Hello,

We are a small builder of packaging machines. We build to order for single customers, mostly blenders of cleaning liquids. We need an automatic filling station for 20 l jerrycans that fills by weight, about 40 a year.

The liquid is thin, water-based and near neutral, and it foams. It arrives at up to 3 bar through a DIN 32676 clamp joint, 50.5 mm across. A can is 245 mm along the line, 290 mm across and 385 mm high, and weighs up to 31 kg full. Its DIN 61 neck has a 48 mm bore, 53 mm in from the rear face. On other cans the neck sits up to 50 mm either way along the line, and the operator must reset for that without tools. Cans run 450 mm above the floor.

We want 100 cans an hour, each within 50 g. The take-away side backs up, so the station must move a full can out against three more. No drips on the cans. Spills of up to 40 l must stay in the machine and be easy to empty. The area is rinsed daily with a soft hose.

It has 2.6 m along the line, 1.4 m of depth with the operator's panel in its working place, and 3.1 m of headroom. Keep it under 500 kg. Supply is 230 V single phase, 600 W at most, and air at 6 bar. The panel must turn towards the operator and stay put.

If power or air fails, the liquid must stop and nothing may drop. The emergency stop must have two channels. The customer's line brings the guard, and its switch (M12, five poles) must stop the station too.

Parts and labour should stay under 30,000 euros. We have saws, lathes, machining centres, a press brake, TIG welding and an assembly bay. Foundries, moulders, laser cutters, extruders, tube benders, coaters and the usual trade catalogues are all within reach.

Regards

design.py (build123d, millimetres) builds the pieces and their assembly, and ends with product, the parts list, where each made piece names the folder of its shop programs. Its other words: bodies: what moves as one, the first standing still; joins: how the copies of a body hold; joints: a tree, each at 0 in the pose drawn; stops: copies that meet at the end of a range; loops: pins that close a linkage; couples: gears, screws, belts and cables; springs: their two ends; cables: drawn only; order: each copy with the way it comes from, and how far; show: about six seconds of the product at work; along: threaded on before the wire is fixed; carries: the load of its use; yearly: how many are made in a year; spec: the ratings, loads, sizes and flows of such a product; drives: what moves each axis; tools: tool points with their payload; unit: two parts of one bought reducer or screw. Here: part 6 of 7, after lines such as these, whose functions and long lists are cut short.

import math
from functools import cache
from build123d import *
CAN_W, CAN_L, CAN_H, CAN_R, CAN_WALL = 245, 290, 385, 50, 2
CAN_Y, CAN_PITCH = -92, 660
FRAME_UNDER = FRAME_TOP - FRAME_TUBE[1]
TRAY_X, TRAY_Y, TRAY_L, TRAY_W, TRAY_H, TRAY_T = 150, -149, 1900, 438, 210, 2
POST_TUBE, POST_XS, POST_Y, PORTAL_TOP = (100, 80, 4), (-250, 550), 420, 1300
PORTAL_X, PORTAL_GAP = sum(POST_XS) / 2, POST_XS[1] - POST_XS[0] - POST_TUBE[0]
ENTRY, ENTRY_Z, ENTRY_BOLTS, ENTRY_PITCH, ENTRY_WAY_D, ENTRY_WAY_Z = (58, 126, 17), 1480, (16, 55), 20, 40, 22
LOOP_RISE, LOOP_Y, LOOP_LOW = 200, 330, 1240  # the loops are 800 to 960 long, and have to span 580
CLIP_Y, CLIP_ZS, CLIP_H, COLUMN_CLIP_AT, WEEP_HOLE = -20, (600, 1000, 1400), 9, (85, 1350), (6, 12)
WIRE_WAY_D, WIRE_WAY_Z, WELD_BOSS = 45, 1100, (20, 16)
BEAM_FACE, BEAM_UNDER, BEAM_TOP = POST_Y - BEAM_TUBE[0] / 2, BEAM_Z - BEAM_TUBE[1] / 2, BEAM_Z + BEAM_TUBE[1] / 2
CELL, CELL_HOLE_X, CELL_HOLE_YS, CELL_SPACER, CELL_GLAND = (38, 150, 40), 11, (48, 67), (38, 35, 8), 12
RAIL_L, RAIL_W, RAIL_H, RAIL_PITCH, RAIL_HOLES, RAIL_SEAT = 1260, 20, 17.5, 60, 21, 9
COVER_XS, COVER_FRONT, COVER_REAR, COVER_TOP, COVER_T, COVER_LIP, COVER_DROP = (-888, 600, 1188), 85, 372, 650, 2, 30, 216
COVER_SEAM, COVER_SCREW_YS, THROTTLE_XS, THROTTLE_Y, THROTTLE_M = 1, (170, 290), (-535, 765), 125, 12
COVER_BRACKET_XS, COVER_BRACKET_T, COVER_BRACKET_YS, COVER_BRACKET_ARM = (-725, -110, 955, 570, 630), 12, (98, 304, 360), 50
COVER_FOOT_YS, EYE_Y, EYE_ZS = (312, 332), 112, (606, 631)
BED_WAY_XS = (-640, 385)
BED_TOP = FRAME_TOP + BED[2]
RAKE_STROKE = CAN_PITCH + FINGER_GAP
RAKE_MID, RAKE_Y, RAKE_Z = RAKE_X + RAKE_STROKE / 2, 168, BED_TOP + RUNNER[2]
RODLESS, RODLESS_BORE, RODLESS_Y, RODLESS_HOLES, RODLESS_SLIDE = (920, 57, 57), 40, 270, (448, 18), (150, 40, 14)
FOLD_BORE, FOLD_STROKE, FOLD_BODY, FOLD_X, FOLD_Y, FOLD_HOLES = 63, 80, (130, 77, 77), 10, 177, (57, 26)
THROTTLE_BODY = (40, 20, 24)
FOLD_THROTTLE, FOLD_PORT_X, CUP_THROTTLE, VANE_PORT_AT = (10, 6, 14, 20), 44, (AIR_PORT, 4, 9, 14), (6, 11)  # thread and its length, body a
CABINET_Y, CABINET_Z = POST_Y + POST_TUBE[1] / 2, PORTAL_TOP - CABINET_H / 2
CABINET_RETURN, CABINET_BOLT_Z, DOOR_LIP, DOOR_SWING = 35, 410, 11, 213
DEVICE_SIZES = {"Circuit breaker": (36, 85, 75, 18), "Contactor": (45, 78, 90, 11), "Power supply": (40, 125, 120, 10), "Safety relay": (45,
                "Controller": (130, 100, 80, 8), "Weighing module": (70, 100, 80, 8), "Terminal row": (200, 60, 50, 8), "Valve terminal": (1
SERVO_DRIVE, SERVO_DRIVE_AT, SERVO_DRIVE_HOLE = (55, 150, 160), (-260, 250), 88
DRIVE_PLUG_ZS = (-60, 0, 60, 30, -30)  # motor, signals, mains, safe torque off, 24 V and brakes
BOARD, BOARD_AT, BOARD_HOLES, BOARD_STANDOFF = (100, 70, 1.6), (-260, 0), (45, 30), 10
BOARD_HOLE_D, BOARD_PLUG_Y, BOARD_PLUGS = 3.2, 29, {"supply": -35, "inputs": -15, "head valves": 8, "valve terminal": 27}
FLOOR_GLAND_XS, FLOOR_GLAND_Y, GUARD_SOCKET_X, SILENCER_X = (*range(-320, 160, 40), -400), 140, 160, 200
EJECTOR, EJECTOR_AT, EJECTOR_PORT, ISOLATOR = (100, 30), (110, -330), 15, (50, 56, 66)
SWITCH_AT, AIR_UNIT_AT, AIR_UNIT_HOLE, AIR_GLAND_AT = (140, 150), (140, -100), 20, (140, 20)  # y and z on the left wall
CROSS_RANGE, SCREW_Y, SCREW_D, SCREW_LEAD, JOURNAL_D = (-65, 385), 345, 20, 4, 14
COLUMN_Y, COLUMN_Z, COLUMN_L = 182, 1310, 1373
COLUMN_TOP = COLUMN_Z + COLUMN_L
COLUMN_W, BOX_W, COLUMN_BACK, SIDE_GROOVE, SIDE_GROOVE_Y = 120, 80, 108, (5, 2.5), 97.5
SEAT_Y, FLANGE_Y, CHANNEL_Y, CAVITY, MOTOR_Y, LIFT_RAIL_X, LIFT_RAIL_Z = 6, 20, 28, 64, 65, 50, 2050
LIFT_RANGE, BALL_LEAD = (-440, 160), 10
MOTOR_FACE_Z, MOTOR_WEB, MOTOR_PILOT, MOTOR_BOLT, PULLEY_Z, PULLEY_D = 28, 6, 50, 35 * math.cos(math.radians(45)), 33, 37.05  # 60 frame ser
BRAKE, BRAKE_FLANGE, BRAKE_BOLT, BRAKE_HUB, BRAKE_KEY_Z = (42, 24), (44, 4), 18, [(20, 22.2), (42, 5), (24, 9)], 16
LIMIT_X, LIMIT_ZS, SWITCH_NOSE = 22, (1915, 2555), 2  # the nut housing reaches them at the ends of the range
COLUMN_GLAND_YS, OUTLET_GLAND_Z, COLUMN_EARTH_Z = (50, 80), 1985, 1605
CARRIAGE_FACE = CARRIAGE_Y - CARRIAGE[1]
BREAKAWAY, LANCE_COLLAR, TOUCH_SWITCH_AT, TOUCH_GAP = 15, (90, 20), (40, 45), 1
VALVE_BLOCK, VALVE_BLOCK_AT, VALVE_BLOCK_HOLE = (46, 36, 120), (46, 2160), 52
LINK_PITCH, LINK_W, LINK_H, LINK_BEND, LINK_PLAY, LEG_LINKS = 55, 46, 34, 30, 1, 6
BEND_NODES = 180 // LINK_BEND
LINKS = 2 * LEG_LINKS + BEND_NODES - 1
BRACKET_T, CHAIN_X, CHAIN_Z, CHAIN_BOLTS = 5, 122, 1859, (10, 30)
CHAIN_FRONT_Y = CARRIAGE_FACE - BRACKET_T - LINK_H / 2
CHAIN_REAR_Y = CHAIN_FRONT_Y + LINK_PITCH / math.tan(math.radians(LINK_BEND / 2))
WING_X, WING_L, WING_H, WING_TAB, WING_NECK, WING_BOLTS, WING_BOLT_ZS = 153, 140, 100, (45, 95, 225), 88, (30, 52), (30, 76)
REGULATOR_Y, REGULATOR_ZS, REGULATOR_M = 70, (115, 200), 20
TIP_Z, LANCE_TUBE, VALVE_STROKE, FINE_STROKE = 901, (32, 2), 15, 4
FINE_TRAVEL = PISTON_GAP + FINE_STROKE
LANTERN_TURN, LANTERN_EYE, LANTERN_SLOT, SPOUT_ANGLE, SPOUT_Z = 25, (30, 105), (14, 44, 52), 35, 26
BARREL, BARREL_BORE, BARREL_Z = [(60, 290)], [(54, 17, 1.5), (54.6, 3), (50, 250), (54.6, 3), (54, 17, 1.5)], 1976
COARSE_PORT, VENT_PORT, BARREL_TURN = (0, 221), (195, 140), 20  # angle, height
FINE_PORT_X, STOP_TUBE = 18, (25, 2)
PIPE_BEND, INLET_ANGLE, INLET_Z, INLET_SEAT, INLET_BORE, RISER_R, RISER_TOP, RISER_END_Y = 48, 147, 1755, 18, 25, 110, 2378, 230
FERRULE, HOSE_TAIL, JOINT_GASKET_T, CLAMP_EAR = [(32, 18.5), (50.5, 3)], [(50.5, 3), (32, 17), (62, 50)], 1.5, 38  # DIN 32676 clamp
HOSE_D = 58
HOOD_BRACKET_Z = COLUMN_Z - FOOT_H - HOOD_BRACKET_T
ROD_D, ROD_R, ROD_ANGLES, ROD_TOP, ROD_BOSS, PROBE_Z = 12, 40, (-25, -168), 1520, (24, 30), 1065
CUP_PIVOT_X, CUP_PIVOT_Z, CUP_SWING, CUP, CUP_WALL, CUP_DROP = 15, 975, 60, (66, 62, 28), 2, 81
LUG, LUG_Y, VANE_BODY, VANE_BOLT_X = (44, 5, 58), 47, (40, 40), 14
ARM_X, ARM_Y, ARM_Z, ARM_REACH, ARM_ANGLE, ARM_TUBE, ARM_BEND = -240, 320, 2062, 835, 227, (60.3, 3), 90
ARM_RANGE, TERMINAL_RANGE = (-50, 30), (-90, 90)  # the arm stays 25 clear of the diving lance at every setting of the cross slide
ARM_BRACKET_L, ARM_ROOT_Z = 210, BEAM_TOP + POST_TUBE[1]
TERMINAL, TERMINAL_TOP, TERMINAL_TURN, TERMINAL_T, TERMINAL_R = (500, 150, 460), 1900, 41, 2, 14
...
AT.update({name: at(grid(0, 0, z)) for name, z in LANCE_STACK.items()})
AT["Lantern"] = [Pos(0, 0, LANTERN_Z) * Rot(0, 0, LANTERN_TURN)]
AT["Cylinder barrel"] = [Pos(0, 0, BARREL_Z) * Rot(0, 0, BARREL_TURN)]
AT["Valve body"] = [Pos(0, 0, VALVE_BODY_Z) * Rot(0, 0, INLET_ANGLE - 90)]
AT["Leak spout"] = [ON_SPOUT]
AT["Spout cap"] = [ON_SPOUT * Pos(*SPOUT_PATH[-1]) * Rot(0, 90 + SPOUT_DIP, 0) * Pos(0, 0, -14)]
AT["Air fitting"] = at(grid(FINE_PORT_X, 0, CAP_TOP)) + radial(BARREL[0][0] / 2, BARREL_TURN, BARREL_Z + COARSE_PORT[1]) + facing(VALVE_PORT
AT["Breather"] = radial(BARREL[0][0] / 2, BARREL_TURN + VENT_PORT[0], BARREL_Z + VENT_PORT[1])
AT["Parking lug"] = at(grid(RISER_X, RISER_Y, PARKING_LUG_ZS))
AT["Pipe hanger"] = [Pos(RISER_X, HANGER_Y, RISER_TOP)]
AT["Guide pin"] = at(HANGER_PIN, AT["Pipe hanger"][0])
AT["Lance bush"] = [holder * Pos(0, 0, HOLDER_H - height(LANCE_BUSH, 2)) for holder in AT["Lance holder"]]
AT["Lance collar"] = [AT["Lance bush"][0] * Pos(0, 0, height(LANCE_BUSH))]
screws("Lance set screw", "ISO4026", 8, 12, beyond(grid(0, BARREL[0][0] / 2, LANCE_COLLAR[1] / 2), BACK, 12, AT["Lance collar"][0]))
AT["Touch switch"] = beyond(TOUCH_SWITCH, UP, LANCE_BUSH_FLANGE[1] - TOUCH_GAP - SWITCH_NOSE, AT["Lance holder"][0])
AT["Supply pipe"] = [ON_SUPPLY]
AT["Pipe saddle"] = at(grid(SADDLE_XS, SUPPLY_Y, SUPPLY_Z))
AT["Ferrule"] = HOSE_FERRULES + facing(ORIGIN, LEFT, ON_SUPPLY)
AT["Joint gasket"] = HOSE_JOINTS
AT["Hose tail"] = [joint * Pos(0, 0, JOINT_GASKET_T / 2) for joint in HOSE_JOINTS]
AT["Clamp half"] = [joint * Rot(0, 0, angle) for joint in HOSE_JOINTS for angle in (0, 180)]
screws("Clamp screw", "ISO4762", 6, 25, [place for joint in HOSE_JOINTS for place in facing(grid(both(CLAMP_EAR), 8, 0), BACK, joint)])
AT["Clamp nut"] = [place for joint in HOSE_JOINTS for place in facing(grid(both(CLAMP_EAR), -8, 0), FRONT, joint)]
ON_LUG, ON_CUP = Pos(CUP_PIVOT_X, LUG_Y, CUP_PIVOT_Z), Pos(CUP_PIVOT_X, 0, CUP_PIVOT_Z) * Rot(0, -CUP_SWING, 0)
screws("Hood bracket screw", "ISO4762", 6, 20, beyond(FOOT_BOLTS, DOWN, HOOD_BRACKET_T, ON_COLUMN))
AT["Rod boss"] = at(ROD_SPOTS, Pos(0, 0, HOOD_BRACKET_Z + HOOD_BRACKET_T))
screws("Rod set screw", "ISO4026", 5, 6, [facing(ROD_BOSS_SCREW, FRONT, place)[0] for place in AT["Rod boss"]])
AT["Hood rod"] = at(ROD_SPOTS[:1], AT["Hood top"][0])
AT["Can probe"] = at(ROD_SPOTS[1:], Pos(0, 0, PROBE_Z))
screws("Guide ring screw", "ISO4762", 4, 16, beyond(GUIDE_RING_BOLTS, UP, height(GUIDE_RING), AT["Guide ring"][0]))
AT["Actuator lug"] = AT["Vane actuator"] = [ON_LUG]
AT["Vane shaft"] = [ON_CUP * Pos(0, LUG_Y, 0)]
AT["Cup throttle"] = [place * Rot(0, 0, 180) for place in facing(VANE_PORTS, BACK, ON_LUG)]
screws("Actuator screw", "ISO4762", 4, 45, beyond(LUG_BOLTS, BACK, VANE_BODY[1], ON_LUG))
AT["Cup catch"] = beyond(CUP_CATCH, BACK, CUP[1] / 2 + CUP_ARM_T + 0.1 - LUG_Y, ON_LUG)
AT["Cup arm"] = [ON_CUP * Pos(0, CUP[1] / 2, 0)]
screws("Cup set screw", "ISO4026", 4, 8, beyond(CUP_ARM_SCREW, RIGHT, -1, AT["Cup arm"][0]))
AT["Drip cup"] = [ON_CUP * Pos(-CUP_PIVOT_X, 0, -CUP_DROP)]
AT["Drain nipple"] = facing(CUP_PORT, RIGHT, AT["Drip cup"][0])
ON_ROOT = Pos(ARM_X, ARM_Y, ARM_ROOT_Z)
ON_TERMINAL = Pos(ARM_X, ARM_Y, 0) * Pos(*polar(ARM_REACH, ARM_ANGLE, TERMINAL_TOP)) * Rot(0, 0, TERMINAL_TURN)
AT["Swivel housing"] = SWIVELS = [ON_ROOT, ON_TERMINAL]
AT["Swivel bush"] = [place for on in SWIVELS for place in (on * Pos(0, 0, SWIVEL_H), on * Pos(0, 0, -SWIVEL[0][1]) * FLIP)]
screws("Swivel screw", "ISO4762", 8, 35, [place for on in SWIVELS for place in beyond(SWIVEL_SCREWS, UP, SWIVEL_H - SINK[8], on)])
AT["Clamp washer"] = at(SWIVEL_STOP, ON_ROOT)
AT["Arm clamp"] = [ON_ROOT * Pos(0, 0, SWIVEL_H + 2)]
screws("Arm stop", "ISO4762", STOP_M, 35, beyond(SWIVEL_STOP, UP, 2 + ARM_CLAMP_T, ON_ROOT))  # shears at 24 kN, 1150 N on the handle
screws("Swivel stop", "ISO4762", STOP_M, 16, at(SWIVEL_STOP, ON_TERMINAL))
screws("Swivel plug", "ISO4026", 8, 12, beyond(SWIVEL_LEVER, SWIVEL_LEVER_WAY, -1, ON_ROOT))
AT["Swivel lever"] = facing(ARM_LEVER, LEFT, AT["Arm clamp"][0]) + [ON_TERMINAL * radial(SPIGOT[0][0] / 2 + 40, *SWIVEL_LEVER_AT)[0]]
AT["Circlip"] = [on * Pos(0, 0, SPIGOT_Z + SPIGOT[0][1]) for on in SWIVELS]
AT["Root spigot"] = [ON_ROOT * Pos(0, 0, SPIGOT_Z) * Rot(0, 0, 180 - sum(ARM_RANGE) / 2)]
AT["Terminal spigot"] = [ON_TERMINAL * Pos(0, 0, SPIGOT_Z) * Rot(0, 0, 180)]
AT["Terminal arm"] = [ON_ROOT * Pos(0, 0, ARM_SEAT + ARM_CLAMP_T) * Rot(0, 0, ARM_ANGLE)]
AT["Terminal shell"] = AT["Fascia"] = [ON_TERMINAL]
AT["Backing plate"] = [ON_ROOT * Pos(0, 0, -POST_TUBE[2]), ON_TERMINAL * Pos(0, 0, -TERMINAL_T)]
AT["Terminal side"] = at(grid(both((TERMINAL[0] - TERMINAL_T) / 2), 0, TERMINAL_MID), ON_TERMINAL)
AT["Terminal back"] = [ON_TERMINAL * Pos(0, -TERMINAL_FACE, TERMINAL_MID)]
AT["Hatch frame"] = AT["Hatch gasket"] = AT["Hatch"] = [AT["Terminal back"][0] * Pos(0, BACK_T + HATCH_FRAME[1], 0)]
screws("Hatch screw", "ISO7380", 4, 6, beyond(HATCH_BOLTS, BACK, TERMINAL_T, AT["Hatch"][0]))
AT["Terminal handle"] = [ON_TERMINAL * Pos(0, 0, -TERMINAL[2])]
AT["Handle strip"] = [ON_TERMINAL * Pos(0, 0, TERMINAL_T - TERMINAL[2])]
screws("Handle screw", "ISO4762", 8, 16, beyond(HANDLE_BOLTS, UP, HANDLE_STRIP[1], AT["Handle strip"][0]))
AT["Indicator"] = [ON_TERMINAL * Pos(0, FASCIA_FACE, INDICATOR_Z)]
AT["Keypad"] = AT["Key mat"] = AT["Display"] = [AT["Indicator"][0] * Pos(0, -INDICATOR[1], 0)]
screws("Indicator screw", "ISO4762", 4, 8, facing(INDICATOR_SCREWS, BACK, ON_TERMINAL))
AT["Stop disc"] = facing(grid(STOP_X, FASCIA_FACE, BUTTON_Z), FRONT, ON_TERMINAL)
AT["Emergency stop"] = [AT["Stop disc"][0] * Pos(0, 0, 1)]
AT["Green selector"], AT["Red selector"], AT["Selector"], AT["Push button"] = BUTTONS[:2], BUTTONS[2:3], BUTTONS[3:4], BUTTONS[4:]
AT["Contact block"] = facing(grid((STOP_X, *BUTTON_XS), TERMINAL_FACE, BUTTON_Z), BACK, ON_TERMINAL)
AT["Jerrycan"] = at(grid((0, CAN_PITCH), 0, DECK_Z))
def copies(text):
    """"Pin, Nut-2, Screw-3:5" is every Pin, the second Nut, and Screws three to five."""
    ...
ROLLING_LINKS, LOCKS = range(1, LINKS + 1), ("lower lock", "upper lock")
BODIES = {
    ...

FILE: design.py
    "carriage": copies("""Carriage plate, Lift runner, Lift table, Table screw, Nut housing, Ball nut, Nut housing screw, Ball nut screw, Cheek, Carriage screw, Lance holder,
        Holder cap, Holder screw, Holder cap screw, Pipe shelf, Shelf screw, Head valves, Head valve screw, Valve wing, Wing screw, Regulator, Regulator nut, Chain moving end,
        Chain screw-3:4, Lance bush, Touch switch, Air fitting-3:8, Lift dowel-3:4"""),

    "lance": copies("""Lance tube, Lance collar, Lance set screw, Nozzle, Valve body, Packing box, Box seal, Rod packing, Gland nut, Lantern, Leak spout, Spout cap, Cylinder base, Rod bush,
        Cylinder barrel, Closing spring, Stop tube, Cylinder cap, Piston seal-3, Air fitting-1:2, Breather, Riser pipe, Parking lug, Pipe hanger, Guide pin, Ferrule-1, Joint gasket-1,
        Hose tail-1, Clamp half-1:2, Clamp screw-1:2, Clamp nut-1:2"""),
    "valve rod": copies("Valve rod, Spool, Spool seal, Spool nose, Rod guide, Rod nut-1:2, Rod coupling, Piston rod, Piston, Piston seal-1"),
    "fine piston": copies("Fine piston, Piston seal-2, Stem seal, Setting nut, Rod nut-3"),
    "drip cup": copies("Drip cup, Cup arm, Cup set screw, Vane shaft, Drain nipple"),
    "rake": copies("""Rake plate, Rake runner, Rake runner screw, Rodless piston, Driver block, Driver plate, Driver block screw, Driver screw, Finger pivot, Hub washer, Hub screw,
        Pivot nut, Runner washer, Fold cylinder, Fold throttle, Fold cylinder screw"""),
    "fold rod": copies("Fold rod, Yoke"),
    "infeed finger": copies("Finger-1, Finger hub-1, Hub bush-1:2, Finger lever-1, Lever pin-1, Pin spacer"),
    "outfeed finger": copies("Finger-2, Finger hub-2, Hub bush-3:4, Finger lever-2, Lever pin-2"),
    "tie bar": copies("Tie bar"),
    "arm": copies("Terminal arm, Root spigot, Terminal spigot, Circlip"),
    "terminal": copies("""Terminal shell, Swivel housing-2, Swivel bush-3:4, Swivel screw-5:8, Swivel stop, Swivel lever-2, Fascia, Backing plate-2, Terminal side, Terminal back,
        Hatch frame, Hatch gasket, Hatch, Hatch screw, Terminal handle, Handle strip, Handle screw,
        Indicator, Keypad, Key mat, Display, Indicator screw, Stop disc, Emergency stop, Green selector, Red selector, Selector, Push button, Contact block-1:7"""),
    "door": copies("Door, Door gasket, Hinge eye half, Lock body, Lock nut, Door stiffener, Earth stud-2, Earth washer-2, Earth lug-2, Earth nut-2"),
    **{lock: copies(f"Lock insert-{k}, Lock tongue-{k}, Lock screw-{k}") for k, lock in enumerate(LOCKS, 1)},
    "can": copies("Jerrycan-1"),
    "full can": copies("Jerrycan-2"),
    **{f"link {k}": [f"Chain link-{k}"] for k in ROLLING_LINKS},
}


def join(how, firsts, seconds):
    """Joins the copies in turn; where there are fewer seconds, each takes an even share of the firsts."""
    a, b = copies(firsts), copies(seconds)
    return [[copy, b[k * len(b) // len(a)], how] for k, copy in enumerate(a)]


WELDS = [  # TIG; the lance and the pipes with an argon purge, the earth studs with a stud gun
    ("Cross member", "Frame rail-1"), ("Cross member, Rear leg, Left post, Right post", "Frame rail-2"), ("Stub", "Frame rail-1"), ("Stub, Front leg", "Lower rail"),
    ("Leg tie", "Front leg"), ("Leg tie", "Rear leg"), ("Leg plate", "Front leg-1, Rear leg-1, Front leg-2, Rear leg-2"), ("Post plate", "Left post, Right post"),
    ("Portal rail, Portal sill, Cross beam, Corbel, Hose rest", "Left post"), ("Portal rail, Portal sill", "Right post"), ("Cross member-3:4", "Cell bed"),
    ("Beam cap, Corbel, Arm bracket, Pipe saddle", "Cross beam"), ("Bracket cap", "Arm bracket"), ("Pipe saddle, Ferrule-2:3", "Supply pipe"), ("Tray end, Drain socket", "Spill tray"),
    ("Tray runner, Tray runner", "Leg tie"), ("Tray runner", "Tray stop"), ("Drip strip", "Frame rail-1"), ("Drip strip-1", "Drip strip-2"),
    ("Bearer", "Infeed deck, Scale deck, Outfeed deck"), ("Rear guide post", "Infeed deck, Scale deck, Outfeed deck"), ("Rear guide post", "Rear guide, Long rear guide"),
    ("Guide arm", "Front guide, Long front guide"), ("Guide arm", "Guide rod, Long guide rod"), ("Guide arm-3, Guide rod-2", "Reflector shield"),
    ("Finger", "Finger hub"), ("Finger lever", "Finger hub"), ("Cover end", "Rake cover, Outfeed cover"),
    ("Cabinet roof, Cabinet floor, Lintel, Weld boss-1:4, Hinge pin half", "Cabinet shell"), ("Lintel", "Cabinet floor, Cabinet roof"), ("Hinge eye half", "Door"),
    ("Nozzle, Valve body", "Lance tube"), ("Valve body, Parking lug, Pipe hanger, Ferrule-1", "Riser pipe"), ("Leak spout", "Lantern"), ("Stop tube", "Cylinder base"),
    ("Rod boss", "Hood bracket"), ("Hood sleeve, Hood rod, Actuator lug", "Hood top"), ("Cup arm", "Drip cup"),
    ("Root spigot, Terminal spigot", "Terminal arm"), ("Terminal side, Fascia, Terminal back", "Terminal shell"), ("Terminal side, Hatch frame", "Terminal back"),
    ("Weld boss-5:8", "Cross beam"), ("Weld boss-9:12", "Left post, Right post"), ("Backing plate-1", "Arm bracket"), ("Door stiffener", "Door"),
    ("Earth stud", "Cabinet floor, Door, Portal sill"),
]
PRESS_FITS = [("Hub bush", "Finger hub"), ("Screw bush", "End plate"), ("Rod bush", "Cylinder base"), ("Swivel bush", "Swivel housing"),
              ("Liner", "Bearing housing"),  # an open liner springs into its bore and is kept there by a pip
              ("Dowel", "Slide plate"), ("Lift dowel", "Column body, Nut housing"), ("Tail inner ring", "Ball screw"), ("Rest grip", "Hose rest"), ("Spout cap", "Leak spout")]
JOINS = [
    *(entry for pair in WELDS for entry in join("weld", *pair)),
    *(entry for pair in PRESS_FITS for entry in join("press", *pair)),
    *(entry for name, (x, rail) in RAIL_DEVICES.items() for entry in join("snap", name, f"Din rail-{rail + 1}")),
    *join("rests", "Spill tray, Spill tray", "Tray runner"), *join("snap", "Duct lid", "Wiring duct"),
    *join("glue", "Door gasket, Hatch gasket, Reflector", "Door, Hatch, Reflector shield"),
]


def joint(name, kind, on, moves, place, axis, span=None, **more):
    return {"name": name, "type": kind, "on": on, "moves": moves, "at": list(place.position), "axis": list(axis), **({"range": list(span)} if span else {}), **more}


def chain_bend(pin, lift=0):
    """How far the chain is bent at a pin; the bend rolls on by one link for two pitches of lift."""
    return LINK_BEND * (0 <= pin - LEG_LINKS + lift // (2 * LINK_PITCH) < BEND_NODES)


def chain_joint(k):
    span = (-LINK_PLAY - chain_bend(k), LINK_BEND - chain_bend(k))
    return joint(f"chain {k + 1}", "hinge", f"link {k}" if k else "column", f"link {k + 1}", CHAIN_PINS[k], LEFT, span, limp=True)


JOINTS = [
    joint("cross", "slide", "frame", "column", ON_SCREW, RIGHT, CROSS_RANGE),
    joint("handwheel", "hinge", "frame", "handwheel", ON_SCREW * Pos(BEAM_END, 0, 0), RIGHT, holds_by=copies("Screw lever, Lead screw")),
    joint("lift", "slide", "column", "carriage", AT["Ball nut"][0], UP, LIFT_RANGE),
    joint("ball screw", "hinge", "column", "ball screw", ON_HEAD, UP),
    joint("lift motor", "hinge", "column", "rotor", ON_MOTOR, UP),
    joint("breakaway", "slide", "carriage", "lance", AT["Lance collar"][0], UP, (0, BREAKAWAY), holds_by="load"),
    joint("valve", "slide", "lance", "valve rod", AT["Piston"][0], DOWN, (0, VALVE_STROKE)),
    joint("fine flow", "slide", "lance", "fine piston", AT["Fine piston"][0], DOWN, (0, FINE_TRAVEL), after={"valve": FINE_STROKE}),  # alone, it pushes the valve that far open
    joint("drip cup", "hinge", "column", "drip cup", ON_LUG, BACK, (0, CUP_SWING)),
    joint("rake", "slide", "frame", "rake", ON_RAKE, RIGHT, (0, RAKE_STROKE)),
    joint("fold", "slide", "rake", "fold rod", AT["Fold cylinder"][0], RIGHT, (0, FOLD_STROKE)),
    joint("outfeed finger", "hinge", "rake", "outfeed finger", AT["Finger hub"][1], UP),
    joint("infeed finger", "hinge", "rake", "infeed finger", AT["Finger hub"][0], UP),
    joint("tie bar", "hinge", "outfeed finger", "tie bar", AT["Lever pin"][1], UP),
    joint("arm", "hinge", "frame", "arm", ON_ROOT, UP, ARM_RANGE, holds_by=copies("Arm clamp, Root spigot")),
    joint("terminal", "hinge", "arm", "terminal", ON_TERMINAL, UP, TERMINAL_RANGE, holds_by=copies("Swivel lever-2, Terminal spigot")),
    joint("door", "hinge", "frame", "door", AT["Hinge pin half"][0], UP, (0, DOOR_SWING), after=dict.fromkeys(LOCKS, 90), lifts_off=True),
    *(joint(lock, "hinge", "door", lock, place, BACK, (0, 90)) for lock, place in zip(LOCKS, AT["Lock body"])),
    # The cans stand free on the decks, and the fingers push them
    joint("can", "slide", "frame", "can", AT["Jerrycan"][0], RIGHT, (0, CAN_PITCH), loose=True, after={"full can": CAN_W}),
    joint("full can", "slide", "frame", "full can", AT["Jerrycan"][1], RIGHT, (0, CAN_W), loose=True),
    *(chain_joint(k) for k in range(LINKS)),
]


# ---------------------------------------------------------------- order of assembly

def put(text, way=None, travel=None, **more):
    step = {"put": [text] if text[0] == "@" else copies(text), **more}
    return {**step, "from": list(way), "travel": travel} if way else step


def axis_of(copy, axis="z_axis"):
    name, _, k = copy.partition("-")
    return tuple(round(v, 6) for v in getattr(AT[name][int(k) - 1], axis).direction)


def drive_in(text, travel=20):
    """Screws, nuts, bushes and fittings go in along their own axes: one step for those of a kind that point the same way."""
    steps = {}
    for copy in copies(text):
        steps.setdefault((copy.partition("-")[0], axis_of(copy)), []).append(copy)
    return [{"put": found, "from": list(way), "travel": SCREWS[name][2] + 10 if name in SCREWS else travel} for (name, way), found in steps.items()]


def rail_screws(name, runners, way):
    """The runners are slid aside for the screws that they cover."""
    covered = [copy for copy, place in zip(copies(name), AT[name]) if any((place.position - runner.position).length < RAIL_PITCH for runner in AT[runners])]
    aside = {runner: [2 * RAIL_PITCH * v for v in way] for runner in copies(runners)}
    return [*drive_in(",".join(copy for copy in copies(name) if copy not in covered)), {**drive_in(",".join(covered))[0], "aside": aside}]


def built_aside(name, way, travel, *steps):
    """way and travel, or a path and None."""
    return [{"group": name, "steps": list(steps)}, put("@" + name, way, travel) if travel else put("@" + name, path=way)]


def deck_steps(k, pan, rear, front, rod):
    posts = f"{2 * k + 1}:{2 * k + 2}"
    shield = [put("Reflector shield", FRONT, 20), put("Reflector", BACK, 20)] if pan == "Scale deck" else []
    guide = built_aside(f"front guide {k + 1}", UP, 40, put(front), put(f"Guide arm-{posts}", FRONT, 20), put(rod, UP, 40), *shield)
    return built_aside(pan.lower(), UP, 60, put(pan), put(f"Bearer-{4 * k + 1}:{4 * k + 4}", DOWN, 110), put(f"Rear guide post-{posts}", UP, 30), put(rear, UP, 20),
                       put(f"Guide post-{posts}", UP, 20), *guide, put(f"Guide nut-{posts}", DOWN, 30), *drive_in(f"Guide screw-{posts}"))


def hose_joint_steps(k):
    a, b = 2 * k - 1, 2 * k
    return [*drive_in(f"Joint gasket-{k}, Hose tail-{k}"), *(put(f"Clamp half-{n}", axis_of(f"Clamp half-{n}", "y_axis"), 40) for n in (a, b)),
            *drive_in(f"Clamp screw-{a}:{b}, Clamp nut-{a}:{b}")]


FACE_WAY, REAR_WAY = axis_of("Selector-1"), axis_of("Hatch screw-1")
BY_HATCH = [TERMINAL[1] * v for v in REAR_WAY]
# Threads on the rake, the column, the carriage and the lance get medium locking compound.
# The cabinet's screws, the air unit, the terminal's swivel and its handle are bedded in sealant.
WELD_FRAME = [
    put("Frame rail-1"), put("Cross member", BACK, 20), put("Frame rail-2", BACK, 20), put("Cell bed, Stub, Rear leg", DOWN, 20), put("Lower rail", DOWN, 20),
    put("Front leg", DOWN, 20), put("Leg tie", LEFT, 50), put("Left post", BACK, 20), put("Portal rail, Portal sill", RIGHT, 20), put("Right post", BACK, 90),
    put("Leg plate, Post plate", DOWN, 20), put("Cross beam", UP, 20), put("Beam cap-1, Hose rest", LEFT, 20), put("Corbel", FRONT, 80), put("Beam cap-2", RIGHT, 20),
    *drive_in("Weld boss-5:12, Earth stud-3"), put("Arm bracket", UP, 20), put("Backing plate-1", FRONT, 130), put("Bracket cap-1", FRONT, 20), put("Bracket cap-2, Pipe saddle", BACK, 20),
    *built_aside("supply pipe", UP, 30, put("Supply pipe"), *drive_in("Ferrule-2:3")),
    put("Tray runner, Drip strip-1", UP, 40), put("Tray stop, Drip strip-2", UP, 40),
    put("Foot nut", DOWN, 20), put("Levelling foot", DOWN, 90), *drive_in("Rest grip", 90), *drive_in("Cable entry-1, Entry screw-1:4, Tube clip-1:3"), *hose_joint_steps(2),
]
FIT_CABINET = [
    *built_aside("cabinet", BACK, 30, put("Cabinet shell"), put("Weld boss-1:4", BACK, 260), put("Lintel", BACK, 20), put("Cabinet roof", UP, 20), put("Cabinet floor", DOWN, 20),
                 put("Hinge pin half", BACK, 20), *drive_in("Earth stud-1, Cable gland-1:14, Guard socket, Silencer, Gland locknut, Main switch"), put("Air unit, Drip ejector", LEFT, 20),
                 put("Isolator, Air unit screw, Ejector screw", path=[(60, 0, 0), (0, 180, 0)]), put("Catch pot", DOWN, 20)),
    *drive_in("Cabinet screw, Post grommet, Earth washer-3, Earth lug-3, Earth nut-3"), *(put(copy, path=[(0, 0, 50), (0, 150, 0)]) for copy in copies("Earth washer-1, Earth lug-1, Earth nut-1")),
    *built_aside("panel", BACK, 260, put("Mounting plate"), put("Din rail, Wiring duct, Servo drive, Board spacer", BACK, 20), put("Output board", BACK, 80),
                 *drive_in("Din rail screw, Duct screw, Servo drive screw, Board screw"), put(", ".join(RAIL_DEVICES), BACK, 70), put("Duct lid", BACK, 110)),
    *drive_in("Panel screw"),
    *built_aside("door", [(0, 0, 25), (-6, 0, 0), (0, 60, 0)], None, put("Door"), put("Hinge eye half", LEFT, 20), put("Door stiffener-1:2", FRONT, 20), put("Door stiffener-3:4", FRONT, 20),
                 *drive_in("Earth stud-2, Earth washer-2, Earth lug-2, Earth nut-2"), put("Lock body, Lock insert", BACK, 40), *drive_in("Lock nut"),
                 put("Door gasket", FRONT, 20), put("Lock tongue", FRONT, 20), *drive_in("Lock screw")),
]

FIT_CONVEYOR = [
    put("Cell spacer-1, Stop nut", UP, 70), put("Load cell", UP, 70), *drive_in("Cell foot screw, Overload stop"), put("Cell spacer-2", UP, 20), put("Weigh plate", UP, 20),
    *drive_in("Cell top screw"), put("Deck pad", UP, 20),
    *deck_steps(0, "Infeed deck", "Rear guide-1", "Front guide-1", "Guide rod-1"),
    *deck_steps(1, "Scale deck", "Rear guide-2", "Front guide-2", "Guide rod-2"),
    *deck_steps(2, "Outfeed deck", "Long rear guide", "Long front guide", "Long guide rod"), put("Deck screw", DOWN, 90), put("Scale deck screw", DOWN, 180),
    put("Drive bed", UP, 120), put("Bed screw", DOWN, 80), *drive_in("Bed grommet"), put("Rake rail, Rake runner", UP, 20), put("Rodless cylinder, Rodless piston", UP, 20),
    *rail_screws("Rake rail screw", "Rake runner", RIGHT), *drive_in("Rodless cylinder screw"),
    *built_aside("rake plate", UP, 70, put("Rake plate"), *drive_in("Finger pivot, Pivot nut", 30)), *drive_in("Runner washer, Rake runner screw"), put("Driver block", UP, 30),
    put("Driver plate", UP, 20), *drive_in("Driver block screw, Driver screw"),
    *(step for k in (1, 2) for step in built_aside(f"finger {k}", UP, 110, put(f"Finger hub-{k}"), put(f"Finger lever-{k}", DOWN, 20), *drive_in(f"Finger-{k}, Hub bush-{2 * k - 1}:{2 * k}"))),
    *drive_in("Hub washer, Hub screw"), put("Tie bar", UP, 110),
    *built_aside("fold cylinder", UP, 110, put("Fold cylinder, Fold rod"), put("Yoke", LEFT, 20)), *drive_in("Fold cylinder screw, Fold throttle, Pin spacer, Lever pin", 50),
    *(step for k in (1, 2, 3) for step in built_aside(f"photo eye {k}", UP, 160, put(f"Cover bracket-{k}"), put(f"Photo eye-{k}", RIGHT, 20), *drive_in(f"Photo eye screw-{2 * k - 1}:{2 * k}"))),
    put("Cover bracket-4:5", UP, 160), *drive_in("Cover bracket screw"),
    *(step for k, cover, side in ((1, "Rake cover", LEFT), (2, "Outfeed cover", RIGHT))
      for step in built_aside(cover.lower(), UP, 230, put(cover), put(f"Cover end-{k}", side, 20), put(f"Throttle-{k}", DOWN, 30), *drive_in(f"Throttle nut-{k}"))),
    *drive_in("Cover screw"), *built_aside("tray", RIGHT, TRAY_L + 200, put("Spill tray"), put("Tray end-1", LEFT, 20), put("Tray end-2", RIGHT, 20), *drive_in("Drain socket, Drain cock")),
]
FIT_CROSS_SLIDE = [
    put("Double rail", FRONT, 140), *drive_in("Double rail screw"),
    *built_aside("bearings", RIGHT, 620, put("Bearing housing"), put("Liner", RIGHT, 50)),
    *built_aside("lead screw", FRONT, 140, put("Lead screw, Lead nut"), put("Nut block", LEFT, 520), *drive_in("Lead nut screw"), put("Stop collar", LEFT, 420), *drive_in("Collar set screw"),
                 put("Screw bush-1", LEFT, 30), put("End plate-1", LEFT, 30), put("Screw bush-2", RIGHT, 120), put("End plate-2", RIGHT, 120), put("Clamp block", RIGHT, 90),
                 *drive_in("Clamp block screw, Screw lever"), put("Position counter", RIGHT, 70), put("Handwheel", RIGHT, 40), *drive_in("Handwheel set screw")),
    *drive_in("End plate screw"), put("Slide plate", FRONT, 20), *drive_in("Slide screw, Dowel"),
]
FIT_COLUMN = [
    *built_aside(
        "column", FRONT, 30, put("Column body"), put("Adapter plate", BACK, 20), *drive_in("Column screw, Limit switch, Cable gland-15:16, Cable entry-2, Entry screw-5:8, Tube clip-4, Lift dowel-1:2", 30),
        put("Lift rail, Lift runner", FRONT, 20), *rail_screws("Lift rail screw", "Lift runner", DOWN), put("Chain anchor", RIGHT, 20), *drive_in("Anchor screw, Earth washer-4, Earth lug-4, Earth screw"),
        *built_aside("ball screw", FRONT, 70, put("Ball screw, Ball nut"), put("Nut housing", UP, 400), *drive_in("Ball nut screw, Lift dowel-3:4"), put("Tail inner ring, Tail outer ring", DOWN, 100),
                     put("Tail block", DOWN, 100), put("Screw key-1", FRONT, 20), put("Screw brake, Brake hub", DOWN, 50), *drive_in("Brake screw, Brake set screw")),
        *drive_in("Tail block screw"), put("Lift table", FRONT, 20), *drive_in("Table screw, Nut housing screw"),
        *built_aside("bearing head", UP, 100, put("Bearing head"), put("Cover block-2", DOWN, 20), *drive_in("Cover block screw-3:4, Top buffer")), *drive_in("Head washer-1:2, Head screw-1:2"),
        put("Thrust inner ring, Thrust outer ring", UP, 70), *drive_in("Bearing nut, Bearing retainer, Retainer screw", 50), put("Screw key-2", path=[(0, -10, 0), (0, 0, 40)]),
        *drive_in("Screw pulley, Pulley set screw-1", 50),
        *built_aside("motor", UP, 200, put("Servo motor, Servo rotor"), put("Motor key", LEFT, 20), *drive_in("Motor pulley, Pulley set screw-2, Motor head, Motor screw", 70)),
        put("Timing belt", in_place="wound"),  # it is endless: looped over the flanged pulley, then slid down the other
        put("Jack screw", FRONT, 110), put("Head plate", FRONT, 20), put("Plug cover", BACK, 20),
        *drive_in("Head washer-3:6, Head screw-3:6, Head lid, Lid screw, Head plate screw, Plug cover screw"),
        *built_aside("foot", DOWN, 70, put("Column foot"), *drive_in("Cover block-1, Cover block screw-1:2, Shock absorber")), put("Box plug", DOWN, 40), *drive_in("Column foot screw, Foot face screw"),
        put("Column cover", FRONT, 40), *drive_in("Column cover screw")),
    *drive_in("Adapter screw"), put("Cheek", FRONT, 30),
    *built_aside("carriage", FRONT, 170, put("Carriage plate"), put("Lance holder, Head valves", FRONT, 20), put("Pipe shelf", FRONT, 60), put("Valve wing", FRONT, 20),
                 *drive_in("Holder screw, Shelf screw, Head valve screw, Wing screw, Air fitting-3:8"), put("Touch switch", DOWN, 30), put("Regulator", LEFT, 40), *drive_in("Regulator nut", 40)),
    *drive_in("Carriage screw"), *(put(link, in_place="opened") for link in copies("Chain fixed end, Chain link, Chain moving end")), *drive_in("Chain screw"),
]
FIT_LANCE = [
    *built_aside("hood bracket", DOWN, 60, put("Hood bracket"), put("Rod boss", UP, 20)), *drive_in("Hood bracket screw"),
    *built_aside(
        "lance", [(0, -80, 0), (-15, 0, 0), (0, -300, 0)], None, put("Lance tube"), put("Nozzle", DOWN, 20), put("Valve body", UP, 20), put("Riser pipe", polar(1, INLET_ANGLE), 20), put("Parking lug", LEFT, 20),
        *drive_in("Pipe hanger, Ferrule-1"),
        *built_aside("valve rod", UP, 910, put("Valve rod"), put("Rod guide", DOWN, 50), put("Rod nut-1", DOWN, 30), put("Spool", DOWN, 20)),
        put("Spool seal", DOWN, 20), put("Spool nose", DOWN, 30),
        *built_aside("packing box", UP, 150, put("Packing box"), put("Box seal", DOWN, 10)), put("Rod packing", UP, 140), put("Gland nut", UP, 120),
        *drive_in("Rod nut-2, Rod coupling, Piston rod", 30), *built_aside("lantern", UP, 400, put("Lantern"), put("Leak spout", polar(1, SPOUT_ANGLE), 20), *drive_in("Spout cap")),
        *built_aside("cylinder base", UP, 220, put("Cylinder base"), put("Stop tube", UP, 20), put("Rod bush", UP, 180)), put("Closing spring", UP, 220),
        *built_aside("piston", UP, 35, put("Piston"), put("Piston seal-1", UP, 30)), put("Cylinder barrel", UP, 230),
        put("Lance bush-1", UP, 300), put("Lance collar", UP, 280), put("Lance bush-2", UP, 220), *drive_in("Lance set screw"),
        *built_aside("fine piston", UP, 80, put("Fine piston"), put("Piston seal-2, Stem seal", UP, 90)),
        *built_aside("cap", UP, 80, put("Cylinder cap"), put("Piston seal-3", DOWN, 10)), *drive_in("Setting nut, Rod nut-3, Air fitting-1:2, Breather", 30)),
    put("Holder cap", FRONT, 50), *drive_in("Holder cap screw, Guide pin", 50), *hose_joint_steps(1), put("Can probe", DOWN, 260),
    *built_aside("hood", DOWN, 260, put("Hood top"), put("Hood sleeve", DOWN, 20), put("Actuator lug", BACK, 20), put("Hood rod", UP, 20), *drive_in("Guide ring, Guide ring screw"),
                 *built_aside("drip cup", DOWN, 110, put("Drip cup"), put("Cup arm", BACK, 20), put("Vane actuator, Vane shaft", BACK, 20), *drive_in("Cup set screw, Drain nipple")),
                 *drive_in("Actuator screw, Cup throttle, Cup catch")),
    *drive_in("Rod set screw"),
]
FIT_TERMINAL = [
    *built_aside("arm", UP, 70, put("Terminal arm"), put("Root spigot, Terminal spigot", DOWN, 20),
                 *built_aside("root swivel", DOWN, 120, put("Swivel housing-1"), *drive_in("Swivel bush-1:2, Clamp washer, Arm clamp, Arm stop, Swivel plug")),
                 *built_aside("terminal swivel", DOWN, 100, put("Swivel housing-2"), *drive_in("Swivel bush-3:4, Swivel stop")),
                 put("Circlip", DOWN, 10), *drive_in("Swivel lever-2", 45)),
    *(put(screw, UP, 60) for screw in copies("Swivel screw-1:4")), *drive_in("Swivel lever-1", 45),
    *built_aside("terminal", DOWN, 70, put("Terminal shell"), put("Terminal side", FACE_WAY, 160), put("Fascia", FACE_WAY, 20), put("Terminal back", REAR_WAY, 20),
                 put("Hatch frame", REAR_WAY, 20), put("Handle strip", path=[[0, 0, 60], BY_HATCH]), put("Terminal handle", DOWN, 20), put("Handle screw", path=[[0, 0, 70], BY_HATCH]),
                 put("Indicator, Keypad, Key mat, Display", FACE_WAY, 70),
                 *drive_in("Indicator screw, Stop disc, Emergency stop, Green selector, Red selector, Selector, Push button, Contact block-1:7")),
    put("Backing plate-2", path=[[0, 0, -60], BY_HATCH]), *(put(screw, UP, 60) for screw in copies("Swivel screw-5:8")),
    *built_aside("hatch", REAR_WAY, 20, put("Hatch"), put("Hatch gasket", FACE_WAY, 20)), *drive_in("Hatch screw"),
]
ORDER = WELD_FRAME + FIT_CABINET + FIT_CONVEYOR + FIT_CROSS_SLIDE + FIT_COLUMN + FIT_LANCE + FIT_TERMINAL + [put("Jerrycan-1", RIGHT, 1320), put("Jerrycan-2", RIGHT, 660)]


# ---------------------------------------------------------------- cables, air tubes and the product hose

LEAD, SERVO_LEAD, EARTH, AIR, DRIP_TUBE = "black rubber", "#d9701e plastic", "#7fb022 plastic", "#2f55a8 plastic", "white plastic"
CABLES = []
PAIR = ((1.5, 1.5, 1.5), (-1.5, -1.5, -1.5))  # two thin lines share a gland, through a two-hole insert


def laid(body, corners, r):
    """A run from corner to corner, each bent to that radius."""
    points = [Vector(corner) for corner in corners]
    ways = [(b - a).normalized() for a, b in zip(points, points[1:])]
    found = [(points[0], ways[0])]
    for corner, a, b in zip(points[1:], ways, ways[1:]):
        setback = r * math.tan(math.radians(a.get_angle(b) / 2))
        found += [(corner - a * setback, a), (corner + b * setback, b)]
    return [(body, tuple(point), tuple(way)) for point, way in found + [(points[-1], ways[-1])]]


def cable(d, finish, *runs):
    """Each run is (body, corners), or (body, point, direction) for a single station."""
    stations = [station for run in runs for station in (laid(*run, 3.3 * d) if len(run) == 2 else [run])]
    CABLES.append({"d": d, "finish": finish, "through": [[body, list(point), list(way)] for body, point, way in stations]})


def shifted(corners, by):
    return [tuple(Vector(corner) + Vector(by)) for corner in corners]


def terminal(device, side, dx=0, copy=0):
    """A terminal of a rail device: side 1 in its upper row, -1 in its lower."""
    w, h, d = DEVICE_SIZES[device][:3]
    return tuple(AT[device][copy].position + Vector(dx, 0.7 * d, side * (h / 2 - 7)))


def drive_plug(k):
    return tuple(AT["Servo drive"][0].position + Vector(10, SERVO_DRIVE[1] + 10, DRIVE_PLUG_ZS[k]))


def board_plug(name):
    return tuple(AT["Output board"][0].position + Vector(BOARD_PLUGS[name], BOARD[2], -BOARD_PLUG_Y))


def patch(a, b, y=650):
    """From one terminal in the cabinet to another."""
    return [a, (a[0], y, a[2]), (b[0], y, b[2]), b]


def to_post(start, x, y, z):
    """From a terminal through the cabinet's wall into the post, up to that point."""
    return [start, (start[0], 690, start[2]), (x, 690, WIRE_WAY_Z + (y - POST_Y) / 2), (x, y, WIRE_WAY_Z + (y - POST_Y) / 2), (x, y, z)]

def to_column(start, side, tier, inside, shift=(0, 0, 0)):
    """From a terminal up the post and through a loop, which hangs in front of the portal, into the column's box."""
    post_y, loop_y, column_y = (both(ENTRY_PITCH / 2, y)[side] for y in (POST_Y, LOOP_Y, COLUMN_Y + MOTOR_Y))
    z, low = ENTRY_Z + ENTRY_TIERS[tier], LOOP_LOW + 10 * tier
    riser, out, into = POST_XS[0] + 7 * (1.5 - tier), POST_RIGHT + 48 + 10 * tier + 10 * side, -BOX_W / 2 - 46 - 9 * tier
    post = to_post(start, riser, post_y, z) + [(out, post_y, z), (out, loop_y + 10, z), (out, loop_y + 10, low)]
    column = [(into, column_y, low), (into, column_y, z + LOOP_RISE), (inside[0][0], column_y, z + LOOP_RISE)]
    return ("frame", post[:2] + shifted(post[2:], shift)), ("column", shifted(column, shift) + inside)


def through_chain(side, x):
    y = COLUMN_Y + COLUMN_GLAND_YS[side]
    links = [(f"link {k + 1}", tuple((pin * Pos(CHAIN_X - x, 0, LINK_PITCH / 2)).position), tuple(pin.z_axis.direction)) for k, pin in enumerate(CHAIN_PINS[:-1])]
    return [(8, y, OUTLET_GLAND_Z), (x - 16, y, OUTLET_GLAND_Z), (x, CHAIN_REAR_Y, CHAIN_Z + 65), (x, CHAIN_REAR_Y, CHAIN_Z + 25)], links


def under_bed(start, gland, x, y, z):
    """From a terminal out through a gland in the cabinet's floor, under the frame, and up to that point."""
    out_x, out_y = PORTAL_X + FLOOR_GLAND_XS[gland], CABINET_Y + FLOOR_GLAND_Y
    low = 205 - 5 * gland
    return [start, (start[0], out_y + 30, start[2]), (out_x, out_y, 420), (out_x, out_y, low), (out_x, y + 30, low), (x, y, low), (x, y, z)]


# Mains and the wiring of the panel
SWITCH_X, SWITCH_Y, SWITCH_Z = AT["Isolator"][0].position + Vector(ISOLATOR[2], 0, 0)
MAINS_X = PORTAL_X + FLOOR_GLAND_XS[0]
cable(9, LEAD, ("frame", [(SWITCH_X, SWITCH_Y, SWITCH_Z - 20), (MAINS_X, SWITCH_Y, SWITCH_Z - 20), (MAINS_X, SWITCH_Y, 5), (-700, SWITCH_Y, 5), (-1000, 700, 5)]))
cable(6, LEAD, ("frame", [(SWITCH_X, SWITCH_Y, SWITCH_Z + 20), (-180, SWITCH_Y, SWITCH_Z + 20)] + patch((-180, 0, SWITCH_Z + 20), terminal("Circuit breaker", -1), 670)[1:]))
for ends in ((terminal("Circuit breaker", 1, -9), terminal("Contactor", 1)), (terminal("Circuit breaker", 1, 9), terminal("Power supply", 1)),
             (terminal("Contactor", -1), terminal("Contactor", -1, 0, 1)), (terminal("Contactor", 1, 0, 1), drive_plug(2), 670), (terminal("Power supply", -1), terminal("Terminal row", 1)),
             (terminal("Terminal row", 1, -16), terminal("Controller", -1)), (terminal("Terminal row", 1, 16), terminal("Safety relay", -1, 5)),
             (terminal("Safety relay", 1), terminal("Contactor", 1, 16)), (terminal("Safety relay", -1, -5), board_plug("supply")),
             (terminal("Controller", 1, -40), drive_plug(1), 670), (terminal("Controller", -1, -40), board_plug("inputs")), (terminal("Terminal row", 1, -32), drive_plug(4), 675),
             (board_plug("valve terminal"), terminal("Valve terminal", 1, -56)), (terminal("Controller", 1, 56), terminal("Weighing module", 1)),
             (terminal("Safety relay", 1, 5), terminal("Valve terminal", 1, -40)), (terminal("Safety relay", 1, -5), terminal("Contactor", 1, 16, 1), 640),
             (terminal("Safety relay", 1, -15), drive_plug(3), 680), (terminal("Safety relay", -1, -15), terminal("Contactor", -1, 16, 1), 640),
             (terminal("Contactor", -1, -16, 1), terminal("Contactor", -1, 16), 630), (terminal("Contactor", -1, -16), terminal("Safety relay", -1, -10), 660)):
    cable(4, LEAD, ("frame", patch(*ends)))
CABINET_LUG, DOOR_LUG, FRAME_LUG, COLUMN_LUG = ([tuple((lug * Pos(*LUG_WIRE) * Pos(x, 0, 0)).position) for x in (30, 0)] for lug in AT["Earth lug"])
EARTHS = [terminal("Terminal row", -1, dx, 1) for dx in (56, -56, 40, 24)]
cable(4, EARTH, ("frame", patch(EARTHS[0], CABINET_LUG[0], SWITCH_Y)[:2] + CABINET_LUG))
cable(4, EARTH, ("frame", patch(EARTHS[1], (-220, 0, 400))[:3]), ("door", DOOR_LUG))
cable(4, EARTH, ("frame", under_bed(EARTHS[2], 11, *FRAME_LUG[0]) + FRAME_LUG[1:]))
cable(4, EARTH, to_column(EARTHS[3], 1, 3, COLUMN_LUG, PAIR[0])[0], ("column", [(-90, COLUMN_LUG[0][1], LOOP_LOW), (-90, COLUMN_LUG[0][1], ENTRY_Z), *COLUMN_LUG]))
cable(4, EARTH, ("frame", [(MAINS_X, SWITCH_Y, 500), (MAINS_X + 60, 570, 500)] + patch(ORIGIN[0], terminal("Terminal row", -1, -40, 1), 570)[2:]))
AIR_X, AIR_Y, AIR_Z = AT["Air unit"][0].position + Vector(-25, -28, 0)
AIR_GLAND_Z = CABINET_Z + AIR_GLAND_AT[1]
cable(8, AIR, ("frame", [(AIR_X, AIR_Y, AIR_Z), (AIR_X, AIR_Y - 30, AIR_Z), (AIR_X - 35, AIR_Y - 30, AIR_GLAND_Z), (AIR_X - 35, SWITCH_Y, AIR_GLAND_Z), (200, SWITCH_Y, AIR_GLAND_Z)]
               + patch(ORIGIN[0], terminal("Valve terminal", 1, 56), SWITCH_Y)[2:]))
for name, d, finish, start in (("Silencer", 8, AIR, terminal("Valve terminal", -1, 56)), ("Guard socket", 5, LEAD, terminal("Safety relay", -1, 15))):
    x, y, z = AT[name][0].position
    cable(d, finish, ("frame", patch(start, (x, y, z + 80), y)[:3] + [(x, y, z + BULKHEAD[1])]))

# Column: motor, encoder, screw brake, limit switches and drip cup
SOCKET_Z = COLUMN_TOP + MOTOR_FACE_Z - 152
for side, d in enumerate((8, 6)):
    cable(d, SERVO_LEAD, *to_column(drive_plug(side), side, 2, [(-4, both(12, COLUMN_Y + MOTOR_Y)[side], SOCKET_Z)]))
cable(5, LEAD, *to_column(drive_plug(4), 0, 3, [(0, COLUMN_Y + MOTOR_Y, BRAKE_LEAD_Z), (0, COLUMN_Y + BRAKE[0] / 2, BRAKE_LEAD_Z)]))
for z, shift in zip(LIMIT_ZS, PAIR):
    cable(4, LEAD, *to_column(terminal("Controller", 1, 4 * shift[0]), 0, 0, [(LIMIT_X, COLUMN_Y + MOTOR_Y, z), (LIMIT_X, COLUMN_Y + CHANNEL_Y + 20, z)], shift))
plug_y = COLUMN_Y + MOTOR_Y
for shift, throttle in zip(PAIR, AT["Cup throttle"][::-1]):
    x, y, z = (throttle * Pos(0, CUP_THROTTLE[3], CUP_THROTTLE[3] / 2)).position
    run = [(2 * shift[0], plug_y, COLUMN_Z + 30), (2 * shift[0], plug_y, HOOD_BRACKET_Z - 6), (x, y, HOOD_BRACKET_Z - 6), (x, y, z)]
    cable(4, AIR, *to_column(terminal("Valve terminal", 1, 5 * shift[0]), 1, 0, run, shift))
under_column = lambda x, drop, to_x, z: [(x, plug_y, COLUMN_Z + 30), (x, plug_y, HOOD_BRACKET_Z - drop), (to_x, 116, HOOD_BRACKET_Z - drop), (to_x, 116, z)]
cable(5, LEAD, *to_column(terminal("Controller", 1, 32), 1, 3, under_column(-9, 12, CUP_PIVOT_X, CUP_PIVOT_Z - 10) + [(CUP_PIVOT_X, LUG_Y + VANE_BODY[1], CUP_PIVOT_Z - 10)], PAIR[1]))

# Drips: while the cup is under the lance it is sucked empty into the catch pot. The tube runs outside, in clips, with a loop for the cross slide.
SUCTION_PORT, JET_PORT = spots_on(AT["Drip ejector"][0], grid(-EJECTOR[0] / 2, both(EJECTOR[0] / 2 + EJECTOR_PORT), 0))
NIPPLE = AT["Drain nipple"][0] * Pos(0, 0, 28)
(post_x, post_y, post_z), (clip_x, clip_y, clip_z) = ((clip * Pos(0, 0, CLIP_H)).position for clip in AT["Tube clip"][2:])
DRIP_LOW, UNDER_BRACKET = LOOP_LOW - 60, HOOD_BRACKET_Z - 24
cable(8, DRIP_TUBE,
      ("frame", [SUCTION_PORT, (SUCTION_PORT[0], CABINET_Y, SUCTION_PORT[2]), (post_x, post_y, SUCTION_PORT[2]), (post_x, post_y, post_z + 40), (post_x, LOOP_Y, post_z + 40), (post_x, LOOP_Y, DRIP_LOW)]),
      ("column", [(clip_x, LOOP_Y, DRIP_LOW), (clip_x, LOOP_Y, clip_z + 40), (clip_x, clip_y, clip_z + 40), (clip_x, clip_y, UNDER_BRACKET), (CUP_PIVOT_X + 20, 110, UNDER_BRACKET),
                  (CUP_PIVOT_X + 20, 110, CUP_PIVOT_Z + 70)]),
      ("drip cup", tuple(NIPPLE.position), tuple(-NIPPLE.z_axis.direction)))
cable(6, AIR, ("frame", under_bed(terminal("Valve terminal", -1, -56), 12, 0, 0, 0)[:4] + [(JET_PORT[0], JET_PORT[1] + 40, z) for z in (145, JET_PORT[2])] + [JET_PORT]))

# Can probe
PROBE_X, PROBE_Y = ROD_SPOTS[1][:2]
cable(4, LEAD, *to_column(terminal("Controller", 1, 20), 0, 1, [(0, COLUMN_Y + MOTOR_Y - 5, COLUMN_Z + 30), (0, COLUMN_Y + MOTOR_Y - 5, HOOD_BRACKET_Z - 6), (-32, 62, HOOD_BRACKET_Z - 6),
                                                               (PROBE_X - 26, PROBE_Y - 10, HOOD_BRACKET_Z - 6), (PROBE_X - 26, PROBE_Y - 10, ROD_TOP + 16),
                                                               (PROBE_X, PROBE_Y, ROD_TOP + 16), (PROBE_X, PROBE_Y, ROD_TOP)], PAIR[1]))

# Carriage: the valve lead in its conduit, and the air for the filling valve
CONDUIT = [((127, CHAIN_FRONT_Y, 1910), UP), ((146, 76, 1992), (0.4, 0, 1)), ((244, 72, 2125), (0.6, 0, 1)), ((288, 70, 2262), UP), ((148, 66, 2436), LEFT), ((14, 60, 2300), DOWN)]
VALVE_TIPS = [tuple(place.position + Vector(0, -19, 0)) for place in AT["Air fitting"][2:]]
REGULATOR_SIDE, REGULATOR_MID, (LOW_Z, HIGH_Z) = WING_X - BRACKET_T - 34, CARRIAGE_FACE + REGULATOR_Y, (CHAIN_Z + z for z in REGULATOR_ZS)
cable(22, LEAD, *(("carriage", *station) for station in CONDUIT))
box_run, chain_run = through_chain(0, 127)

cable(4, LEAD, *to_column(board_plug("head valves"), 0, 1, shifted(box_run, (PAIR[0][0], 0, 0)), PAIR[0]), *chain_run, *(("carriage", *station) for station in CONDUIT),
      ("carriage", (VALVE_BLOCK_AT[0] - 12, 78, VALVE_BLOCK_AT[1] + 44), DOWN))
TOUCH_X, TOUCH_Y, TOUCH_Z = (AT["Touch switch"][0] * Pos(0, 0, -20)).position
cable(3, LEAD, ("carriage", [CONDUIT[0][0], (100, 50, CONDUIT[0][0][2] + 35), (TOUCH_X, TOUCH_Y, CONDUIT[0][0][2] + 35), (TOUCH_X, TOUCH_Y, TOUCH_Z)]))
box_run, chain_run = through_chain(1, 110)
cable(6, AIR, *to_column(terminal("Valve terminal", 1, 40), 1, 1, box_run), *chain_run,
      ("carriage", [(110, CHAIN_FRONT_Y, CHAIN_Z + 25), (110, CHAIN_FRONT_Y, LOW_Z), (130, REGULATOR_MID - 18, LOW_Z)]))
cable(6, AIR, ("carriage", patch((130, REGULATOR_MID + 18, LOW_Z), (130, REGULATOR_MID + 18, HIGH_Z), REGULATOR_MID + 42)))
for z, (x, y, top), out in ((LOW_Z, VALVE_TIPS[3], 94), (HIGH_Z, VALVE_TIPS[4], 86)):
    cable(6, AIR, ("carriage", [(REGULATOR_SIDE, REGULATOR_MID, z), (out, REGULATOR_MID, z), (out, y - 22, z + 25), (x + 45, y - 22, top), (x, y - 22, top), (x, y, top)]))
COARSE_TIP, COARSE_OUT = (polar(BARREL[0][0] / 2 + r, BARREL_TURN, BARREL_Z + COARSE_PORT[1]) for r in (19, 45))
cable(6, LEAD, ("carriage", [VALVE_TIPS[5], (56, -25, 2186), (110, -25, 2190), (110, COARSE_OUT[1] - 10, COARSE_OUT[2])]), ("lance", [COARSE_OUT, COARSE_TIP]))
cable(6, LEAD, ("carriage", [VALVE_TIPS[2], (36, 26, 2186), (42, 26, 2215)]), ("lance", [(85, 26, CAP_TOP - 10), (85, 26, CAP_TOP + 42), (FINE_PORT_X, 0, CAP_TOP + 42), (FINE_PORT_X, 0, CAP_TOP + 19)]))

# Product hose
HOSE_ENDS = [place * Pos(0, 0, height(HOSE_TAIL)) for place in AT["Hose tail"]]
cable(HOSE_D, LEAD, ("lance", tuple(HOSE_ENDS[0].position), BACK), ("carriage", (-260, 490, RISER_TOP + 10), LEFT), ("frame", (-890, 480, 2260), DOWN),
      ("frame", tuple(HOSE_ENDS[1].position), tuple(-Vector(SUPPLY_WAY))))

# Terminal: through the post, the beam and the arm
ARM_END = tuple(ON_TERMINAL.position)
in_terminal = lambda corners: [tuple((ON_TERMINAL * Pos(*corner)).position) for corner in corners]
INDICATOR_REAR, CONTACT_REAR = FASCIA_FACE + 63, TERMINAL_FACE + 44
for start, dx, end in ((terminal("Controller", 1, -24), 5, (40, INDICATOR_REAR, INDICATOR_Z)), (terminal("Safety relay", -1), -5, (STOP_X, CONTACT_REAR, BUTTON_Z))):
    cable(6, LEAD, ("frame", to_post(start, POST_XS[0] + dx, POST_Y, BEAM_TOP + 9) + [(ARM_X + dx, ARM_Y, BEAM_TOP + 9), (ARM_X + dx, ARM_Y, ARM_ROOT_Z)]),
          *laid("arm", [(ARM_X + dx, ARM_Y, ARM_ROOT_Z + 100), (ARM_X + dx, ARM_Y, ARM_Z), (ARM_END[0] + dx, ARM_END[1], ARM_Z), (ARM_END[0] + dx, ARM_END[1], TERMINAL_TOP + 60)], ARM_BEND),
          ("terminal", in_terminal([(dx, 4, -20), (dx, 4, -75), (end[0], 40, end[2]), end])))
cable(4, LEAD, ("terminal", in_terminal(patch((-40, INDICATOR_REAR, INDICATOR_Z), (BUTTON_XS[0] - 5, CONTACT_REAR, BUTTON_Z), 20))))
for a, b in zip(BUTTON_XS, BUTTON_XS[1:]):
    cable(3, LEAD, ("terminal", in_terminal(patch((a + 5, CONTACT_REAR, BUTTON_Z), (b - 5, CONTACT_REAR, BUTTON_Z), CONTACT_REAR + 15))))

# Conveyor: load cell
CELL_Z, CYLINDER_ENDS, CYLINDER_Z = FRAME_UNDER + CELL_SPACER[2] + CELL[2] / 2, both(RODLESS[0] / 2, RAKE_MID), BED_TOP + RODLESS[2] / 2
cable(5, LEAD, ("frame", under_bed(terminal("Weighing module", -1), 5, 0, 150, CELL_Z) + [(0, CAN_Y + CELL[1] / 2 + CELL_GLAND, CELL_Z)]))
for x, gland, way, dy in zip(EYE_XS, (1, 2, 6), (0, 0, 1), (-14, 14, 14)):
    run = under_bed(terminal("Controller", -1, 8 * gland), gland, BED_WAY_XS[way], RODLESS_Y + dy, 590)
    cable(4, LEAD, ("frame", run + [(x + 5, RODLESS_Y + dy, 590), (x + 5, EYE_Y + 60, sum(EYE_ZS) / 2), (x + 5, EYE_Y + 4, sum(EYE_ZS) / 2)]))
for way, gland in enumerate((3, 4)):
    run = under_bed(terminal("Valve terminal", -1, 16 * way - 40), gland, BED_WAY_XS[way], RODLESS_Y, 590)
    inlet, outlet = (grid(x, (200, THROTTLE_Y + THROTTLE_BODY[1] / 2), COVER_TOP - COVER_T - THROTTLE_BODY[2] / 2) for x in both(10, THROTTLE_XS[way]))
    before, rear = both(RODLESS[0] / 2 + 23, RAKE_MID)[way], COVER_BRACKET_YS[1] - 8
    cable(6, AIR, ("frame", run + [(inlet[0][0], RODLESS_Y, 590)] + inlet))
    cable(6, AIR, ("frame", outlet[::-1] + [(outlet[0][0], rear, 560), (before, rear, 560), (before, RODLESS_Y, CYLINDER_Z), (CYLINDER_ENDS[way], RODLESS_Y, CYLINDER_Z)]))
cable(5, LEAD, ("frame", under_bed(terminal("Controller", -1, 24), 9, BED_WAY_XS[0] + 12, RODLESS_Y - 8, CYLINDER_Z + 18) + [(CYLINDER_ENDS[0], RODLESS_Y - 8, CYLINDER_Z + 18)]))
# The fold cylinder's three lines are one self-retracting spiral between the bed and the rake
FOLD_ENDS = [spots_on(throttle, grid(0, (55, FOLD_THROTTLE[3]), FOLD_THROTTLE[3] / 2)) for throttle in AT["Fold throttle"]]
FOLD_SENSOR = grid(FOLD_X, (FOLD_Y + 62, FOLD_Y + FOLD_BODY[1] / 2), FOLD_Z + 30)
